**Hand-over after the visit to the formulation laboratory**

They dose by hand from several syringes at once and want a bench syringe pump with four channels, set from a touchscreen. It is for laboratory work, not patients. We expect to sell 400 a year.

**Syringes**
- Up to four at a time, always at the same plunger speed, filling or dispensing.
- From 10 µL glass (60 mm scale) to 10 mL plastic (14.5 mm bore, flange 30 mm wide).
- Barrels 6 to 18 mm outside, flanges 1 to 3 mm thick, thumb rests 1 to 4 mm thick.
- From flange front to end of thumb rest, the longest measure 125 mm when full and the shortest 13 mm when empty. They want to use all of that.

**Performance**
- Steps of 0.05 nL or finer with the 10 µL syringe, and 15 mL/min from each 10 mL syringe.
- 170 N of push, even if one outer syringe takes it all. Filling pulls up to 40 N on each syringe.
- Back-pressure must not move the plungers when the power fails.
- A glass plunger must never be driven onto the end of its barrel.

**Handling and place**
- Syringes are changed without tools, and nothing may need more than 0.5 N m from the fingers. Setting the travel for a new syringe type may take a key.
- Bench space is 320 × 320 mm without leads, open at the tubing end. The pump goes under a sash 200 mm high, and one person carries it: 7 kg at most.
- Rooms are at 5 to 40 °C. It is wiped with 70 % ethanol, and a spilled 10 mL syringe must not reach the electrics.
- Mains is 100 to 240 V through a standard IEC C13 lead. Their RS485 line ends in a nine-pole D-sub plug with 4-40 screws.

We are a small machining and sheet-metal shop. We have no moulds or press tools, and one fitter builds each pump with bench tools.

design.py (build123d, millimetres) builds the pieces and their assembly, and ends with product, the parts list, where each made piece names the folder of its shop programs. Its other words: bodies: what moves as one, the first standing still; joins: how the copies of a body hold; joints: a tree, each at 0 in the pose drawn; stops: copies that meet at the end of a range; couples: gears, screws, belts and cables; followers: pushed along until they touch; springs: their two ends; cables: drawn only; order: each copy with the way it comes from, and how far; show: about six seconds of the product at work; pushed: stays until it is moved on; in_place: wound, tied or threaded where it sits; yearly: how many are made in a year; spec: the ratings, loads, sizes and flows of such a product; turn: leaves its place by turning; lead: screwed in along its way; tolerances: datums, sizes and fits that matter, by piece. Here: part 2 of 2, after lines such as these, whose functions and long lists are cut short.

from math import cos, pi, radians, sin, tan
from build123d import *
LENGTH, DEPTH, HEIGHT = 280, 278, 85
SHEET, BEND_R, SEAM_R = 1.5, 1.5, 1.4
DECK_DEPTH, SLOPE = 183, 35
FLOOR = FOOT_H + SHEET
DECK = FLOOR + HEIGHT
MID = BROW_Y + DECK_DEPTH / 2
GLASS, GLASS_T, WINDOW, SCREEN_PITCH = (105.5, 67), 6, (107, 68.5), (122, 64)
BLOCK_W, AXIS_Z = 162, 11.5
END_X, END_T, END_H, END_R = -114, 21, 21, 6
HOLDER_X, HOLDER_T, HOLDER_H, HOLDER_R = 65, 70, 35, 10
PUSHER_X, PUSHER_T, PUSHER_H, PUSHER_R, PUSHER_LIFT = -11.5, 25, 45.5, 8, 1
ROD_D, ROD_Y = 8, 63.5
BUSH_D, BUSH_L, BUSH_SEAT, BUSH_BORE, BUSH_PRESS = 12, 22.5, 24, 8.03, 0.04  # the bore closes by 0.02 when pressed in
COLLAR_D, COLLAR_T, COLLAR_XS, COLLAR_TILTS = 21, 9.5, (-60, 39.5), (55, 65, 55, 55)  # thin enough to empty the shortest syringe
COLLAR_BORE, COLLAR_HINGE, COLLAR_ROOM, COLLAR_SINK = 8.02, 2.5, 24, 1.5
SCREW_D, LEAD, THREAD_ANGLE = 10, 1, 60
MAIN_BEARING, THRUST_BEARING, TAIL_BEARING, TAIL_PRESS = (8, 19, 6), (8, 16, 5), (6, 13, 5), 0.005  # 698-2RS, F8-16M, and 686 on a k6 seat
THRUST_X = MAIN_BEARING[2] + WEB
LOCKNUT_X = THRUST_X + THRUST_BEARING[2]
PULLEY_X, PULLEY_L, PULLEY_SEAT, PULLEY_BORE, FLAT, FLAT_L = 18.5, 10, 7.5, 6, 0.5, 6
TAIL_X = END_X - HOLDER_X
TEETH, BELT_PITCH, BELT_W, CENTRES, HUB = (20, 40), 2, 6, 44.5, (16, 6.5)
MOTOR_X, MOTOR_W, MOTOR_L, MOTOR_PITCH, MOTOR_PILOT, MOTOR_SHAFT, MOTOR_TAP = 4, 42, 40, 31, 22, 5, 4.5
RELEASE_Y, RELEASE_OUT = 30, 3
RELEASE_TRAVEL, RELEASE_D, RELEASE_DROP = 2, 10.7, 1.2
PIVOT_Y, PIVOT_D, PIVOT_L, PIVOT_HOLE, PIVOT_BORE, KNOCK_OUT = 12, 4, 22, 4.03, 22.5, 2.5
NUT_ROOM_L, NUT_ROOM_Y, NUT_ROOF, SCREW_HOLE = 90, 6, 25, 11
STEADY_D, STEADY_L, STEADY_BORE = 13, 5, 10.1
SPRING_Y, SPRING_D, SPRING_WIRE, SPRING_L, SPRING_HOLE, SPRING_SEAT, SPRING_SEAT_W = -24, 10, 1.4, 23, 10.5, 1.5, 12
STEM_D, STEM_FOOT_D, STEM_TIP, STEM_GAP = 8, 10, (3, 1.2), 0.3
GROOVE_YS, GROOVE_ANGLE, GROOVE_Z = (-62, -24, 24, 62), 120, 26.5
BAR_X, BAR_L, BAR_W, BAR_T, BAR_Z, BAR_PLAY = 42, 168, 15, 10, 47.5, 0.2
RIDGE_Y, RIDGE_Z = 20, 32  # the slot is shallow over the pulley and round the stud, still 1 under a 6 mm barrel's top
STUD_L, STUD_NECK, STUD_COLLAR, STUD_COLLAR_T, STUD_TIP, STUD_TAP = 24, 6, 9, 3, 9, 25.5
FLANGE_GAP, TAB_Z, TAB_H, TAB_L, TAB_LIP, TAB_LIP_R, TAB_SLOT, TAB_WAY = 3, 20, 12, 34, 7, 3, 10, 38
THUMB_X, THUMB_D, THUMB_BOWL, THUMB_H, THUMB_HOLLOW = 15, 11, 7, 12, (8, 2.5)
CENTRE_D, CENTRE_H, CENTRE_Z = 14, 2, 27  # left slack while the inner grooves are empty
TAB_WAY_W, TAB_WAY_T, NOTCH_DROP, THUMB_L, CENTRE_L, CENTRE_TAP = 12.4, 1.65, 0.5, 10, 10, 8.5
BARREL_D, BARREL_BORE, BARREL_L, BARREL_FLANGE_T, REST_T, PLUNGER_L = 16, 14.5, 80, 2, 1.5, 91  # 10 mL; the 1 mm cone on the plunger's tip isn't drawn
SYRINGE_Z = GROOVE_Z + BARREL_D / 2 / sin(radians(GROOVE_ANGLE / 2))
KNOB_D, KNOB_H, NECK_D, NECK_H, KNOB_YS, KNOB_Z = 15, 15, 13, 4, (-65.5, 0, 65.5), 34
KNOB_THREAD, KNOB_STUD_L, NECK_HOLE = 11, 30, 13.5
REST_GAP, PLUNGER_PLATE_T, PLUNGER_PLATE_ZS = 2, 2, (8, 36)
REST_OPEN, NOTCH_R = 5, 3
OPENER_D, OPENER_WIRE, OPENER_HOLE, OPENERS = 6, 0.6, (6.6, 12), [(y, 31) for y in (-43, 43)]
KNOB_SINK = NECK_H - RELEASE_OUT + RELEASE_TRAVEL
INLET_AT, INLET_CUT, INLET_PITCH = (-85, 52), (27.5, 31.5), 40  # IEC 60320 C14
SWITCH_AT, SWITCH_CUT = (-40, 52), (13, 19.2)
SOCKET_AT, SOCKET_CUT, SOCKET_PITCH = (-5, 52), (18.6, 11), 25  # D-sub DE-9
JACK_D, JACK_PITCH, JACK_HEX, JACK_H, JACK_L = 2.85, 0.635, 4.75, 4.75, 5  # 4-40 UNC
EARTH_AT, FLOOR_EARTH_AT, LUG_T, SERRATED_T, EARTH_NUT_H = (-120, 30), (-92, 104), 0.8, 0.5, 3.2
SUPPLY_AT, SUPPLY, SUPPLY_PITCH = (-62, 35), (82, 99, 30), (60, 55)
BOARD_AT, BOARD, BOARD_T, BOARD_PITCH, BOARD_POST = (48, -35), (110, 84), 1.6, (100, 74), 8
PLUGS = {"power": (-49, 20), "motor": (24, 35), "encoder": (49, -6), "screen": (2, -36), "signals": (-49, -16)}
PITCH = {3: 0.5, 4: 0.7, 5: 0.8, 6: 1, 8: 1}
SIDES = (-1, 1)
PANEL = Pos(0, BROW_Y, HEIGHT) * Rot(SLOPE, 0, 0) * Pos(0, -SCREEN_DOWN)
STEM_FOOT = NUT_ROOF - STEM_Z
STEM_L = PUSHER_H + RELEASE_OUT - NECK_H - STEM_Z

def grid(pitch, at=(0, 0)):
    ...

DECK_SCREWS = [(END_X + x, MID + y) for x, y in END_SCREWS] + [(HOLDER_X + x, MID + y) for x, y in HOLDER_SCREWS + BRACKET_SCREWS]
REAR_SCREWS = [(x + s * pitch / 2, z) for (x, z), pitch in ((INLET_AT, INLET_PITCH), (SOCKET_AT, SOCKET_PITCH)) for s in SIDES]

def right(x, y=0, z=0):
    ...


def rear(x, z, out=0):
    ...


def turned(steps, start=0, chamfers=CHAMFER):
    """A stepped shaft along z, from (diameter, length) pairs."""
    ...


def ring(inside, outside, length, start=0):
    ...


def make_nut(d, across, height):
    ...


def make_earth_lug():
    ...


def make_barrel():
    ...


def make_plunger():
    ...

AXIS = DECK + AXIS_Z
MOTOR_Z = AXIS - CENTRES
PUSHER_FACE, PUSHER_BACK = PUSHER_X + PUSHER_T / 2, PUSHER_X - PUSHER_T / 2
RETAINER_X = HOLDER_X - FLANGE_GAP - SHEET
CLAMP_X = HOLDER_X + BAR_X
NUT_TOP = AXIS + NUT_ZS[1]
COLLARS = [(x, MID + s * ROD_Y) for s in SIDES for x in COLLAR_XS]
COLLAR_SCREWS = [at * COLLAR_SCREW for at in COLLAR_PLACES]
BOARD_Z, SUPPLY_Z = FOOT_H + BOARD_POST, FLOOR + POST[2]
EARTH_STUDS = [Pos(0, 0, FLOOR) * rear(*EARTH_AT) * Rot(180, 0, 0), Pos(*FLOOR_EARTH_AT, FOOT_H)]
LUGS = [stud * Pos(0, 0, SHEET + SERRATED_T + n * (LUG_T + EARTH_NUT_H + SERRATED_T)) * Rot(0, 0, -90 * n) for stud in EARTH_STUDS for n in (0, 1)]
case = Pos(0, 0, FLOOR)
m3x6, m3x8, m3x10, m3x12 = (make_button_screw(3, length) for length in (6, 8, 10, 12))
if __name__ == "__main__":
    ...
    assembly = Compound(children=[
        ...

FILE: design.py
        *[case * rear(*at, 3) * m3x8 for at in REAR_SCREWS[:2]],  # Rear screw
        *[case * rear(*at, -SHEET - 2.4) * Rot(0, 0, 30) * make_nut(3, 5.5, 2.4) for at in REAR_SCREWS[:2]],  # Rear nut
        *[at * turned([(4, 12)], chamfers=0.1) for at in EARTH_STUDS],  # Earth stud
        *[at * ring(4.3, 8, SERRATED_T, -SERRATED_T) for at in LUGS],  # Earth washer
        *[at * make_earth_lug() for at in LUGS],  # Earth lug
        *[at * Pos(0, 0, LUG_T) * make_nut(4, 7, EARTH_NUT_H) for at in LUGS],  # Earth nut
        *[right(HOLDER_X, MID + y, DECK + SYRINGE_Z) * make_barrel() for y in GROOVE_YS],  # Syringe barrel
        *[right(PUSHER_FACE, MID + y, DECK + SYRINGE_Z) * make_plunger() for y in GROOVE_YS],  # Syringe plunger
    ])


def made(folder, material, finish, *threads):
    return {"folder": folder, "material": material, "finish": finish} | ({"threads": threads} if threads else {})


def bought(name, finish, material, grams, **more):
    return {"bought": name, "finish": finish, "material": material, "grams": grams} | more


def thread(male, d, start, end, pitch=None):
    return {"male": male, "d": d, "pitch": pitch or PITCH[d], "from": start, "to": end}


def copies(name, last, first=1):
    return [f"{name}-{n}" for n in range(first, last + 1)]


def joint(name, kind, on, at, axis, span=None, **more):
    return {"name": name, "type": kind, "on": on, "moves": name, "at": at, "axis": axis} | ({"range": span} if span else {}) | more


def put(names, way=None, travel=30):
    return {"put": [names] if isinstance(names, str) else names} | ({"from": way, "travel": travel} if way else {})


def inside(names, way, travel, across=0):
    return put(names) | {"path": [[v * travel for v in way], [across, 0, -5], [0, 0, -HEIGHT]]}


def over_screw_end(names, x):
    return put(names) | {"path": [[PULLEY_X + PULLEY_SEAT + 0.5 - x, 0, 0], [0, 0, -30]]}


def act(name, moves, grip, at, by, curve):
    return {"act": name, "joint": moves, "from": curve[0][0], "to": curve[-1][0], "grip": grip, "at": at, "hold": "Housing-1",
            "by": by, "curve": curve, "source": "worked"}


def wire(d, colour, *points):
    return {"d": d, "finish": f"{colour} plastic", "through": [["frame", at, way] for at, way in points]}


def behind(at, depth, dx=0, dz=0):
    return [at[0] + dx, DEPTH / 2 - depth, FLOOR + at[1] + dz]


def terminal(n):
    return [SUPPLY_AT[0] + 9.5 * (n - 2), SUPPLY_AT[1] + SUPPLY[1] / 2 - 7, SUPPLY_Z + 18]


def lug(n, sense):
    return (LUGS[n - 1] * Pos(0, 12, LUG_T)).position, LUGS[n - 1].z_axis.direction * sense


def earth_stack(*numbers):
    return [f"Earth {name}-{n}" for n in numbers for name in ("washer", "lug", "nut")]


def plug(name, dy=0):
    return [BOARD_AT[0] + PLUGS[name][0], BOARD_AT[1] + PLUGS[name][1] + dy, BOARD_Z + BOARD_T]


X, Y, Z, NX, NY, NZ = [1, 0, 0], [0, 1, 0], [0, 0, 1], [-1, 0, 0], [0, -1, 0], [0, 0, -1]
OUT = [0, -sin(radians(SLOPE)), cos(radians(SLOPE))]
IN = [-v for v in OUT]
ALU, STEEL, SS304, SS303 = "aluminium 6061-T6", "steel DC01", "stainless steel 304", "stainless steel 303"
WHITE, BLACK, BRIGHT = "#e9f1f0 paint", "#353335 anodised", "stainless steel"
MOTOR = "stepper motor NEMA 17 x 40, 1.8 deg, 24 V drive, 1 A, 0.4 N m, with optical encoder"
SWITCH = "snap-in rocker switch 250 V 6 A, 4 N"
SYRINGE = "syringe 10 ml, Luer slip"
# A collar runs from the end block or the barrel retainer up to the pusher
COLLAR_RANGES = [[END_X + COLLAR_T / 2 - COLLAR_XS[0], PUSHER_BACK - COLLAR_T / 2 - COLLAR_XS[0]],
                 [PUSHER_FACE - COLLAR_SINK + COLLAR_T / 2 - COLLAR_XS[1], RETAINER_X - COLLAR_T / 2 - COLLAR_XS[1]]] * 2
STROKE = [COLLAR_RANGES[0][0] - COLLAR_RANGES[0][1], COLLAR_RANGES[1][1] - COLLAR_RANGES[1][0]]
MOTOR_TURN = -360 * TEETH[1] / TEETH[0] / LEAD  # degrees a mm
RELEASED = 360 * RELEASE_TRAVEL / PITCH[STEM_D]
KNOB_RANGE = [360 * mm / PITCH[5] for mm in (REST_GAP - KNOB_THREAD, REST_GAP)]
RESTS_HELD = 360 * (REST_GAP - REST_T) / PITCH[5]
FLANGES_HELD = -360 * (FLANGE_GAP - BARREL_FLANGE_T) / PITCH[4]
BAR_RANGE = [RIDGE_Z - BAR_Z, RIDGE_Z - BAR_Z + STUD_L]
CLAMPED = -360 * (BAR_Z - SYRINGE_Z - BARREL_D / 2) / PITCH[6]

product = {
    "name": "Four-channel touchscreen syringe pump",
    "yearly": 400,
    "pieces": {
        "Housing": made("housing", STEEL, WHITE),
        "Left wall": made("left_wall", STEEL, WHITE),
        "Right wall": made("right_wall", STEEL, WHITE),
        "Floor plate": made("floor_plate", STEEL, "zinc steel"),
        "Motor bracket": made("motor_bracket", STEEL, "zinc steel"),
        "Overlay": made("overlay", "PET", "#2e2c2d plastic"),
        "End block": made("end_block", ALU, BLACK),
        "Holder": made("holder", ALU, BLACK, thread(False, 6, [BAR_X, 0, RIDGE_Z], [BAR_X, 0, RIDGE_Z - STUD_TAP]),
                       thread(False, 4, [0, 0, CENTRE_Z], [CENTRE_TAP, 0, CENTRE_Z]),
                       *[thread(False, 4, [THUMB_X, s * (BLOCK_W / 2 - TAB_WAY_T), TAB_Z], [THUMB_X, s * (BLOCK_W / 2 - TAB_WAY_T - THUMB_L), TAB_Z]) for s in SIDES]),
        "Deck gasket": made("gasket", "foam", "black rubber"),
        "Pusher": made("pusher", ALU, BLACK, thread(False, STEM_D, [0, RELEASE_Y, PUSHER_H - KNOB_SINK], [0, RELEASE_Y, NUT_ROOF])),
        "Clamp bar": made("clamp_bar", ALU, BLACK),
        "Guide rod": made("guide_rod", "hardened shaft steel", "chrome"),
        "Collar": made("collar", SS303, BRIGHT),
        "Lead screw": made("lead_screw", SS303, BRIGHT, thread(True, 8, [0, 0, PULLEY_X], [0, 0, LOCKNUT_X - 2])),
        "Half nut": made("half_nut", "brass C360", "brass"),
        "Bush": made("bush", "bronze CuSn12", "bronze"),
        "Steady bush": made("steady_bush", "bronze CuSn12", "bronze"),
        "Retainer spring": made("retainer_spring", SS304, BRIGHT),
        "Nut spring": made("nut_spring", "spring steel", "steel"),
        "Release stem": made("stem", SS303, BRIGHT, thread(True, 5, [0, 0, STEM_L + KNOB_THREAD], [0, 0, STEM_L]),
                             thread(True, STEM_D, [0, 0, STEM_L], [0, 0, STEM_FOOT])),
        **dict.fromkeys(("Release knob", "Plunger knob"), made("knob", ALU, BLACK, thread(False, 5, [0, 0, 0], [0, 0, KNOB_THREAD + 1.5]))),
        "Retainer link": made("link", SS304, BRIGHT),
        "Plunger retainer": made("plunger_retainer", SS304, BRIGHT),
        "Barrel retainer": made("barrel_retainer", SS304, BRIGHT),
        "Thumbscrew": made("thumbscrew", SS303, "blackened steel", thread(True, 4, [0, 0, -THUMB_L], [0, 0, 0])),
        "Clamp stud": made("clamp_stud", "alloy steel 42CrMo4", "blackened steel", thread(True, 6, [0, 0, -STUD_L], [0, 0, 0]),
                           thread(True, 5, [0, 0, BAR_T + STUD_TIP], [0, 0, BAR_T])),  # tempered bar: one outer barrel alone bends it to 340 MPa
        "Clamp knob": made("clamp_knob", ALU, BLACK, thread(False, 5, [0, 0, 0], [0, 0, STUD_TIP + 1.5])),
        "Centre screw": made("centre_screw", SS303, BRIGHT, thread(True, 4, [0, 0, -CENTRE_L], [0, 0, 0])),
        "Control board": made("board", "FR4", "green plastic"),
        "Clinch nut": {"bought": "CLINCH M3"},
        "Screen standoff": {"bought": "STANDOFF M3x6"},
        "Board standoff": {"bought": "STANDOFF M3x8"},
        "Earth stud": {"bought": "STUD M4x12"},
        **dict.fromkeys(("Floor screw", "Screen screw", "Board screw"), {"bought": "ISO7380 M3x6"}),
        "Rear screw": {"bought": "ISO7380 M3x8"},
        "Foot screw": {"bought": "ISO7380 M3x10"},
        **dict.fromkeys(("Retainer screw", "Supply screw"), {"bought": "ISO7380 M3x12"}),
        **dict.fromkeys(("Deck screw", "Bracket screw"), {"bought": "ISO4762 M4x10"}),
        "Collar screw": {"bought": "ISO4762 M3x8"},  # class 12.9
        "Motor screw": {"bought": "ISO4762 M3x6"},
        **dict.fromkeys(("Rod set screw", "Pulley set screw"), {"bought": "ISO4026 M4x6"}),
        "Stop screw": {"bought": "ISO4026 M4x12"},
        "Knob stud": {"bought": "ROD M5x30"},
        "Pivot pin": {"bought": "ISO2338 4x22"},
        "Wave washer": {"bought": "DIN137 M4"},
        "Deck O-ring": {"bought": "ORING 5x1.5"},
        "Rear nut": {"bought": "ISO4032 M3"},
        "Earth nut": {"bought": "ISO4032 M4"},
        "Locknut": {"bought": "ISO4035 M8x1"},
        **dict.fromkeys(("Main bearing inner", "Main bearing outer"), {"bought": "BEARING 698"}),
        **dict.fromkeys(("Tail bearing inner", "Tail bearing outer"), {"bought": "BEARING 686"}),
        **dict.fromkeys(("Thrust bearing seat", "Thrust bearing runner"), bought("thrust ball bearing F8-16M, 8 x 16 x 5", "steel", "steel", 2)),
        **dict.fromkeys(("Retainer spacer", "Supply spacer"), bought("spacer 6 x 3.2 x 6", BRIGHT, SS304, 1)),
        "Motor washer": bought("serrated lock washer DIN 6798 A 3.2", "zinc steel", "spring steel", 0.1),
        "Foot": bought("screw-on rubber foot 17 x 6.5 with steel washer", "black rubber", "rubber", 2),
        "Screw pulley": bought("GT2 timing pulley without hub, 40 teeth, bore 6", "aluminium", ALU, 13,
                               threads=[thread(False, 4, [0, -12, PULLEY_L / 2], [0, -3, PULLEY_L / 2])]),
        "Motor pulley": bought("GT2 timing pulley, 20 teeth, bore 5", "aluminium", ALU, 6, threads=[thread(False, 4, [0, -8, HUB[1] / 2], [0, -2.5, HUB[1] / 2])]),
        "Belt": bought("GT2 toothed belt 150 x 6, glass cord", "black rubber", "rubber", 2),
        "Motor": bought(MOTOR, "black paint", "steel", 300, threads=[thread(False, 3, [x, y, 0], [x, y, -MOTOR_TAP]) for x, y in grid([MOTOR_PITCH] * 2)]),
        "Motor shaft": bought(MOTOR, "steel", "steel", 10),
        "Touchscreen": bought("4.3 inch colour touchscreen display, serial, 5 V 1.2 W", "#63bff2 plastic", "glass", 110),
        "Power supply": bought("enclosed power supply, 90-265 V AC to 24 V 35 W", "aluminium", "aluminium", 230,
                               threads=[thread(False, 3, [x, y, 0], [x, y, 6]) for x, y in grid(SUPPLY_PITCH)]),
        "Mains inlet": bought("IEC 60320 C14 inlet with fuse 5 x 20, 1 A slow-blow 250 V", "black plastic", "PA6 V0", 18),
        "Mains switch": bought(SWITCH, "black plastic", "PA6 V0", 4),
        "Switch rocker": bought(SWITCH, "red plastic", "PA6 V0", 1),
        "Signal socket": bought("D-sub DE-9 panel socket with 4-40 inserts", "steel", "steel", 9,
                                threads=[thread(False, JACK_D, [s * SOCKET_PITCH / 2, 0, 0], [s * SOCKET_PITCH / 2, 0, -4], JACK_PITCH) for s in SIDES]),
        "Jack post": bought("D-sub jack post 4-40 UNC", "steel", "steel", 1, threads=[thread(True, JACK_D, [0, 0, -JACK_L], [0, 0, 0], JACK_PITCH)]),
        "Earth washer": bought("serrated washer DIN 6798 A 4.3", "zinc steel", "spring steel", 0.1),
        "Earth lug": bought("crimp ring terminal M4", "tin", "copper", 0.5),
        "Syringe barrel": bought(SYRINGE, "clear", "PP medical", 4, prop=True),
        "Syringe plunger": bought(SYRINGE, "clear", "PP medical", 3),
    },
    "tolerances": {
        "Bush": {"features": [{"at": [(BUSH_D + BUSH_PRESS) / 2, 0, -BUSH_L / 2], "size": "js7"}]},
        "Steady bush": {"features": [{"at": [(STEADY_D + BUSH_PRESS) / 2, 0, -STEADY_L / 2], "size": "js7"}]},
        "Lead screw": {"features": [{"at": [(TAIL_BEARING[0] + TAIL_PRESS) / 2, 0, TAIL_X - 2], "size": "js6"},
                                    {"at": [MAIN_BEARING[0] / 2, 0, MAIN_BEARING[2] / 2], "size": "h6"}]},
    },
    "bodies": {
        "frame": ["Housing-1"],
        "motor": ["Motor shaft-1", "Motor pulley-1", "Pulley set screw-2"],
        "screw": ["Lead screw-1", "Main bearing inner-1", "Tail bearing inner-1", "Thrust bearing runner-1", "Locknut-1", "Screw pulley-1", "Pulley set screw-1"],
        "pusher": ["Pusher-1", *copies("Bush", 2), *copies("Steady bush", 2), "Pivot pin-1", "Nut spring-1", *copies("Retainer spring", 2)],
        "half nut": ["Half nut-1", "Stop screw-1", "Wave washer-1"],
        "release": ["Release stem-1", "Release knob-1"],
        "plunger retainer": ["Plunger retainer-1", *copies("Retainer screw", 3), *copies("Retainer spacer", 3), *copies("Retainer link", 3), *copies("Knob stud", 3)],
        "retainer": ["Barrel retainer-1"],
        "centre screw": ["Centre screw-1"],
        "clamp": ["Clamp stud-1", "Clamp knob-1"],
        "bar": ["Clamp bar-1"],
        "rocker": ["Switch rocker-1"],
        **{f"knob {n}": [f"Plunger knob-{n}"] for n in (1, 2, 3)},
        **{f"thumbscrew {n}": [f"Thumbscrew-{n}"] for n in (1, 2)},
        **{f"{name.lower()} {n}": [f"{name}-{n}"] for name in ("Collar", "Collar screw", "Syringe barrel", "Syringe plunger") for n in (1, 2, 3, 4)},
    },
    "joins": [
        *[[wall, "Housing-1", "weld"] for wall in ("Left wall-1", "Right wall-1")],  # TIG
        *[[nut, wall, "press"] for nut, wall in zip(copies("Clinch nut", 8), ["Left wall-1", "Right wall-1"] * 4)],
        *[[post, "Housing-1", "press"] for post in copies("Screen standoff", 4) + ["Earth stud-1"]],
        *[[post, "Floor plate-1", "press"] for post in copies("Board standoff", 4) + ["Earth stud-2"]],
        *[[part, "Pusher-1", "press"] for part in copies("Bush", 2) + copies("Steady bush", 2) + ["Pivot pin-1"]],
        ["Tail bearing inner-1", "Lead screw-1", "press"],
        ["Mains switch-1", "Housing-1", "snap"],
        ["Overlay-1", "Housing-1", "glue"], ["Overlay-1", "Touchscreen-1", "glue"],  # self-adhesive
        # Thread lock
        *[[f"Knob stud-{n}", f"Retainer link-{n}", "glue"] for n in (1, 2, 3)], ["Stop screw-1", "Half nut-1", "glue"],
        ["Clamp stud-1", "Clamp knob-1", "glue"], ["Release stem-1", "Release knob-1", "glue"], ["Locknut-1", "Lead screw-1", "glue"],
        ["Pulley set screw-1", "Screw pulley-1", "glue"], ["Pulley set screw-2", "Motor pulley-1", "glue"],
        *[[screw, "Holder-1", "glue"] for screw in copies("Bracket screw", 2)],
    ],
    "joints": [
        joint("motor", "hinge", "frame", [HOLDER_X, MID, MOTOR_Z], X),
        joint("screw", "hinge", "frame", [HOLDER_X, MID, AXIS], X),
        joint("pusher", "slide", "frame", [PUSHER_X, MID, AXIS], X, STROKE,
              after={"release": RELEASED} | {f"collar {n + 1}": span[n % 2] for n, span in enumerate(COLLAR_RANGES)}),
        joint("release", "screw", "pusher", [PUSHER_X, MID + RELEASE_Y, DECK + PUSHER_H], NZ, [0, RELEASED], pitch=PITCH[STEM_D]),
        joint("half nut", "hinge", "pusher", [PUSHER_X, MID + PIVOT_Y, AXIS], NX, [0, 6.5]),
        joint("plunger retainer", "slide", "pusher", [PUSHER_FACE, MID, DECK + KNOB_Z], X, [-REST_GAP, REST_OPEN - REST_GAP]),
        *[joint(f"knob {n}", "screw", "plunger retainer", [PUSHER_BACK, MID + y, DECK + KNOB_Z], X, KNOB_RANGE, pitch=PITCH[5], comes_out=True,
                after={"knob 1": KNOB_RANGE[0], "knob 3": KNOB_RANGE[0]} if n == 2 else {"knob 2": KNOB_RANGE[1]})
          for n, y in enumerate(KNOB_YS, 1)],
        *[joint(f"thumbscrew {n}", "screw", "frame", [HOLDER_X + THUMB_X, MID + s * BLOCK_W / 2, DECK + TAB_Z], [0, s, 0], [0, 360 * THUMB_L / PITCH[4]],
                pitch=PITCH[4], comes_out=True)
          for n, s in enumerate(SIDES, 1)],
        joint("retainer", "slide", "frame", [RETAINER_X, MID, DECK + TAB_Z], X, [(4 - TAB_SLOT) / 2, FLANGE_GAP - 1],
              after={"thumbscrew 1": 360, "thumbscrew 2": 360, "centre screw": 5 * 360}, holds_by=["Thumbscrew-1", "Barrel retainer-1"]),
        joint("centre screw", "screw", "frame", [HOLDER_X, MID, DECK + CENTRE_Z], NX, [360 * mm / PITCH[4] for mm in (1 - FLANGE_GAP, 6)],
              pitch=PITCH[4], comes_out=True, after={"thumbscrew 1": 360, "thumbscrew 2": 360}),
        joint("clamp", "screw", "frame", [CLAMP_X, MID, DECK + RIDGE_Z], Z, [360 * mm / PITCH[6] for mm in BAR_RANGE], pitch=PITCH[6], comes_out=True),
        joint("bar", "turn-slide", "frame", [CLAMP_X, MID, DECK + BAR_Z], Z, {"slide": BAR_RANGE, "turn": [-180, 180]}, comes_out=True),
        *[joint(f"collar {n}", "slide", "frame", [x, y, AXIS], X, span, after={f"collar screw {n}": 360},
                holds_by=[f"Collar-{n}", f"Guide rod-{(n + 1) // 2}"]) for n, ((x, y), span) in enumerate(zip(COLLARS, COLLAR_RANGES), 1)],
        *[joint(f"collar screw {n}", "screw", f"collar {n}", at.position, at.z_axis.direction, [0, 360 * 8 / PITCH[3]], pitch=PITCH[3], comes_out=True)
          for n, at in enumerate(COLLAR_SCREWS, 1)],
        joint("rocker", "hinge", "frame", behind(SWITCH_AT, 0), NX, [0, 15]),
        *[joint(f"syringe barrel {n}", "slide", "frame", [HOLDER_X, MID + y, DECK + SYRINGE_Z], Z, [0, 50], loose=True, after={"bar.turn": 90})
          for n, y in enumerate(GROOVE_YS, 1)],
        *[joint(f"syringe plunger {n}", "slide", f"syringe barrel {n}", [HOLDER_X, MID + y, DECK + SYRINGE_Z], X, [-10, 52])
          for n, y in enumerate(GROOVE_YS, 1)],
    ],
    "stops": [
        {"joint": "release", "at": 0, "between": ["Release stem-1", "Pusher-1"]},
        {"joint": "release", "at": RELEASED, "between": ["Release knob-1", "Pusher-1"]},
        {"joint": "half nut", "at": 0, "between": ["Stop screw-1", "Pusher-1"]},
        {"joint": "pusher", "at": STROKE[0], "between": ["Pusher-1", "Collar-1"]},
        {"joint": "pusher", "at": STROKE[1], "between": ["Pusher-1", "Collar-2"]},
    ],
    "couples": [
        {"follows": "screw", "drive": "motor", "ratio": TEETH[0] / TEETH[1], "between": ["Screw pulley-1", "Motor pulley-1"], "belt": "Belt-1"},
        {"follows": "pusher", "drive": "screw", "ratio": -LEAD / 360, "between": ["Half nut-1", "Lead screw-1"]},  # free while the nut is open
    ],
    "followers": [
        {"joint": "half nut", "between": ["Half nut-1", "Release stem-1"], "toward": -1},
        {"joint": "plunger retainer", "between": ["Plunger knob-2", "Pusher-1"], "toward": 1},
        {"joint": "retainer", "between": ["Barrel retainer-1", "Centre screw-1"], "pushed": True},
        {"joint": "bar.slide", "between": ["Clamp bar-1", "Clamp stud-1"], "toward": -1},
        *[{"joint": f"syringe plunger {n}", "between": [f"Syringe plunger-{n}", "Pusher-1", "Plunger retainer-1"], "pushed": True} for n in (1, 2, 3, 4)],
    ],
    "springs": [{"copy": "Nut spring-1", "from": ["half nut", [PUSHER_X, MID + SPRING_Y, NUT_TOP - SPRING_SEAT]],
                 "to": ["pusher", [PUSHER_X, MID + SPRING_Y, NUT_TOP - SPRING_SEAT + SPRING_L]]},
                *[{"copy": f"Retainer spring-{n}", "from": ["pusher", [PUSHER_FACE - OPENER_HOLE[1], MID + y, DECK + z]],
                   "to": ["plunger retainer", [PUSHER_FACE + REST_GAP, MID + y, DECK + z]]} for n, (y, z) in enumerate(OPENERS, 1)]],
    "cables": [  # the leads have plugs or insulated receptacles, and slack to lay the floor plate aside
        wire(2.4, "brown", (behind(INLET_AT, 20, 7, -8), NY), (behind(SWITCH_AT, 17, 0, 4), Y)),
        wire(2.4, "brown", (behind(SWITCH_AT, 17, 0, -4), NY), (terminal(2), NZ)),
        wire(2.4, "blue", (behind(INLET_AT, 20, -7, 3), NY), (terminal(1), NZ)),
        wire(2.4, "green", (behind(INLET_AT, 20, 0, 7), NY), lug(1, -1)),
        wire(2.4, "green", lug(2, 1), lug(3, -1)),
        wire(2.4, "green", lug(4, 1), (terminal(0), NZ)),
        wire(2, "black", (terminal(3), Z), ([-20, 30, 55], NY), (plug("power", -2.5), NZ)),
        wire(2, "red", (terminal(4), Z), ([-15, 30, 52], NY), (plug("power", 2.5), NZ)),
        wire(4, "black", (plug("motor"), Z), ([HOLDER_X + MOTOR_X - MOTOR_L + 6, MID - MOTOR_W / 2, MOTOR_Z], Y)),
        wire(3, "grey", (plug("encoder"), Z), ([HOLDER_X + MOTOR_X - MOTOR_L - 7, MID - 15, MOTOR_Z], Y)),
        wire(3, "grey", (plug("screen"), Z), ((Pos(0, 0, FLOOR) * PANEL * Pos(40, 0, -GLASS_T - 7)).position, OUT)),
        wire(4, "grey", (plug("signals"), Z), ([5, 30, 62], Y), (behind(SOCKET_AT, SHEET + 10), Y)),
    ],
    "order": [
        put("Housing-1"), put(copies("Screen standoff", 4), OUT), put("Earth stud-1", Y),

        *[{"group": wall, "steps": [put(f"{wall}-1"), put(copies("Clinch nut", 8)[n::2], Z)]} for n, wall in enumerate(("Left wall", "Right wall"))],
        put("@Left wall", NX), put("@Right wall", X),
        {"group": "plate", "steps": [
            put("Plunger retainer-1"), put(copies("Retainer screw", 3), X), put(copies("Retainer spacer", 3), NX),
            put(copies("Retainer link", 3), NX), put(copies("Knob stud", 3), NX)]},
        {"group": "nut", "steps": [put("Half nut-1"), put("Stop screw-1", Z), put("Wave washer-1", NX)]},
        {"group": "carriage", "steps": [
            put("Pusher-1"), {"put": ["Steady bush-2"], "path": [[8, 0, 0], [0, 0, -30]]}, put(copies("Bush", 2) + ["Steady bush-1"], X),
            put("Release stem-1", NZ, 60), put("Release knob-1", Z), put("Nut spring-1", NZ, 45), put("@nut", NZ), put("Pivot pin-1", X),
            put(copies("Retainer spring", 2), X), put("@plate", X, 40), put(copies("Plunger knob", 3), NX),
            put("Lead screw-1", X, 130) | {"lead": LEAD, "at": [PUSHER_X, MID, AXIS]}]},
        {"group": "drive", "steps": [
            put("Holder-1"), put(["Main bearing outer-1", "Main bearing inner-1"], NX),
            put("Barrel retainer-1", NX, 60), put("Thumbscrew-1", NY), put("Thumbscrew-2", Y), put("Centre screw-1", NX),
            put(copies("Guide rod", 2), NX), put(copies("Rod set screw", 2), NZ), put(["Collar-2", "Collar-4"], NX, 190), put("@carriage", NX, 230),
            over_screw_end(["Thrust bearing seat-1", "Thrust bearing runner-1"], THRUST_X), over_screw_end("Locknut-1", LOCKNUT_X),
            over_screw_end("Screw pulley-1", PULLEY_X), put("Pulley set screw-1", NZ),
            put(["Collar-1", "Collar-3"], NX, 90), *[put(f"Collar screw-{n}", at.z_axis.direction) for n, at in enumerate(COLLAR_SCREWS, 1)],
            put(["Tail bearing outer-1", "Tail bearing inner-1"], NX), put("End block-1", NX), put(["Deck gasket-1", *copies("Deck O-ring", 2)], NZ)]},
        put("@drive", Z), *[inside(name, NZ, 15, -x / 4) for name, (x, y) in zip(copies("Deck screw", 6), DECK_SCREWS)],
        {"group": "motor unit", "steps": [
            put(["Motor-1", "Motor shaft-1"]), put("Motor bracket-1", X), put(copies("Motor washer", 4), X), put(copies("Motor screw", 4), X),
            put("Motor pulley-1", X), put("Pulley set screw-2", NZ)]},
        put("@motor unit", NZ, 100), put(copies("Bracket screw", 2), NZ),
        {"put": ["Belt-1"], "in_place": "wound"},  # looped over the ends of both pulleys, then tensioned in the motor's slots
        put("Touchscreen-1", IN, 12), put(copies("Screen screw", 4), IN, 10), put("Overlay-1", OUT),
        put("Mains inlet-1", Y), inside("Signal socket-1", NY, 25), put(copies("Rear screw", 2) + copies("Jack post", 2), Y), inside(copies("Rear nut", 2), NY, 25),
        put(["Mains switch-1", "Switch rocker-1"], Y), *[inside(name, NY, 25, 15) for name in earth_stack(1, 2)],
        {"group": "floor", "steps": [
            put("Floor plate-1"), put(copies("Board standoff", 4) + ["Earth stud-2"], NZ), *[put(name, Z) for name in earth_stack(3, 4)],
            put("Control board-1", Z), put(copies("Board screw", 4), Z),
            put(copies("Supply spacer", 4), Z), put("Power supply-1", Z), put(copies("Supply screw", 4), NZ)]},
        put("@floor", NZ, 50), put(copies("Floor screw", 4), NZ), put(copies("Foot", 4), NZ), put(copies("Foot screw", 4), NZ),
        put("Clamp stud-1", Z),
        *[put([f"Syringe barrel-{n}", f"Syringe plunger-{n}"], Z) for n in (1, 2, 3, 4)],  # the user lays them in, with the bar swung aside
        put("Clamp bar-1", Z), put("Clamp knob-1", Z),
    ],
    "show": [
        {"move": {"clamp": CLAMPED, **{f"knob {n}": 0.4 * RESTS_HELD for n in (1, 2, 3)}}, "seconds": 1.2},
        {"move": {"motor": 33 * MOTOR_TURN}, "seconds": 2.4, "steady": True},
        {"move": {"motor": -8 * MOTOR_TURN}, "seconds": 2.6, "steady": True},
    ],
    "spec": {
        "size": [None, None, 171], "grams": 5700, "volts": 230, "watts": 35, "range_c": [5, 40],
        "mates": [["Syringe barrel-1", "luer male"], ["Motor bracket-1", "NEMA 17"]],
        "wetted": ["Syringe barrel-1", "Syringe plunger-1"], "meets": ["water", "ethanol"],
        "flows": [{"of": "water", "bar": 4.2, "bore": 1.5, "in": [HOLDER_X + 60, MID + GROOVE_YS[0], DECK + SYRINGE_Z],
                   "out": [HOLDER_X + BARREL_L + 8, MID + GROOVE_YS[0], DECK + SYRINGE_Z]}],
        "work": [{"drive": "motor", "by": "motor", "out": "pusher", "newtons": 280, "rated": 175}],
        "loads": [{"on": "Pusher-1", "newtons": 280, "way": NX, "at": [PUSHER_FACE, MID + GROOVE_YS[2], DECK + SYRINGE_Z]}],
        "acts": [
            act("key press, mains switch", "rocker", "Switch rocker-1", behind(SWITCH_AT, -4.7, 0, -6), ["Mains switch-1"], [[0, 0], [7, 4], [10, 1], [15, 4]]),
            act("loosen collar with hex key", "collar screw 2", "Collar screw-2", (COLLAR_SCREWS[1] * Pos(0, 0, 3)).position,
                [["Collar screw-2", "Collar-2"]], [[0, 1400], [60, 100], [90, 5], [360, 5]]),
            act("slide collar", "collar 2", "Collar-2", [COLLAR_XS[1], MID - ROD_Y - COLLAR_D / 2, AXIS], [["Collar-2", "Guide rod-1"]], [[0, 0.2], [14, 0.2]]),
            act("turn release knob", "release", "Release knob-1", [PUSHER_X, MID + RELEASE_Y, DECK + PUSHER_H + RELEASE_OUT + KNOB_H / 2],
                ["Nut spring-1", ["Release stem-1", "Pusher-1"]], [[0, 3], [100, 3], [120, 100], [RELEASED, 140]]),
            act("slide released pusher", "pusher", "Pusher-1", [PUSHER_X, MID - RELEASE_Y, DECK + PUSHER_H - 4],
                [["Bush-1", "Guide rod-1"], ["Bush-2", "Guide rod-2"], "grease"], [[0, 6], [-1, 5], [-10, 5]]),
            act("swing clamp bar", "bar.turn", "Clamp bar-1", [CLAMP_X, MID - 75, DECK + BAR_Z + BAR_T / 2], [["Clamp bar-1", "Clamp stud-1"]], [[0, 0.1], [90, 0.1]]),
            act("lift syringe from groove", "syringe barrel 1", "Syringe barrel-1", [HOLDER_X + 75, MID + GROOVE_YS[0], DECK + SYRINGE_Z],
                [["Syringe barrel-1", "Holder-1"]], [[0, 0.1], [50, 0.1]]),
            act("clamp barrels", "clamp", "Clamp knob-1", [CLAMP_X, MID, DECK + BAR_Z + BAR_T + 17], [["Clamp bar-1", "Syringe barrel-1"], ["Clamp stud-1", "Holder-1"]],
                [[0, 5], [CLAMPED + 60, 5], [CLAMPED, 250]]),
            act("loosen retainer thumbscrew", "thumbscrew 1", "Thumbscrew-1", [HOLDER_X + THUMB_X, MID - BLOCK_W / 2 - 9, DECK + TAB_Z],
                [["Thumbscrew-1", "Barrel retainer-1"]], [[0, 150], [20, 3], [360, 3]]),
            act("slide barrel retainer", "retainer", "Barrel retainer-1", [RETAINER_X + TAB_L, MID - BLOCK_W / 2 - 3, DECK + TAB_Z],
                [["Barrel retainer-1", "Holder-1"]], [[0, 0.3], [FLANGE_GAP - BARREL_FLANGE_T, 0.3]]),
            act("clamp thumb rests", "knob 2", "Plunger knob-2", [PUSHER_BACK - 11, MID, DECK + KNOB_Z],
                [["Plunger retainer-1", "Syringe plunger-2"], ["Plunger knob-2", "Pusher-1"], *copies("Retainer spring", 2)],
                [[0, 12], [RESTS_HELD - 30, 13], [RESTS_HELD, 60]]),
            act("tighten centre screw", "centre screw", "Centre screw-1", [RETAINER_X - CENTRE_H / 2, MID, DECK + CENTRE_Z],
                [["Centre screw-1", "Barrel retainer-1"], ["Barrel retainer-1", "Syringe barrel-2"]], [[0, 2], [FLANGES_HELD + 30, 2], [FLANGES_HELD, 50]]),
        ],
    },
}
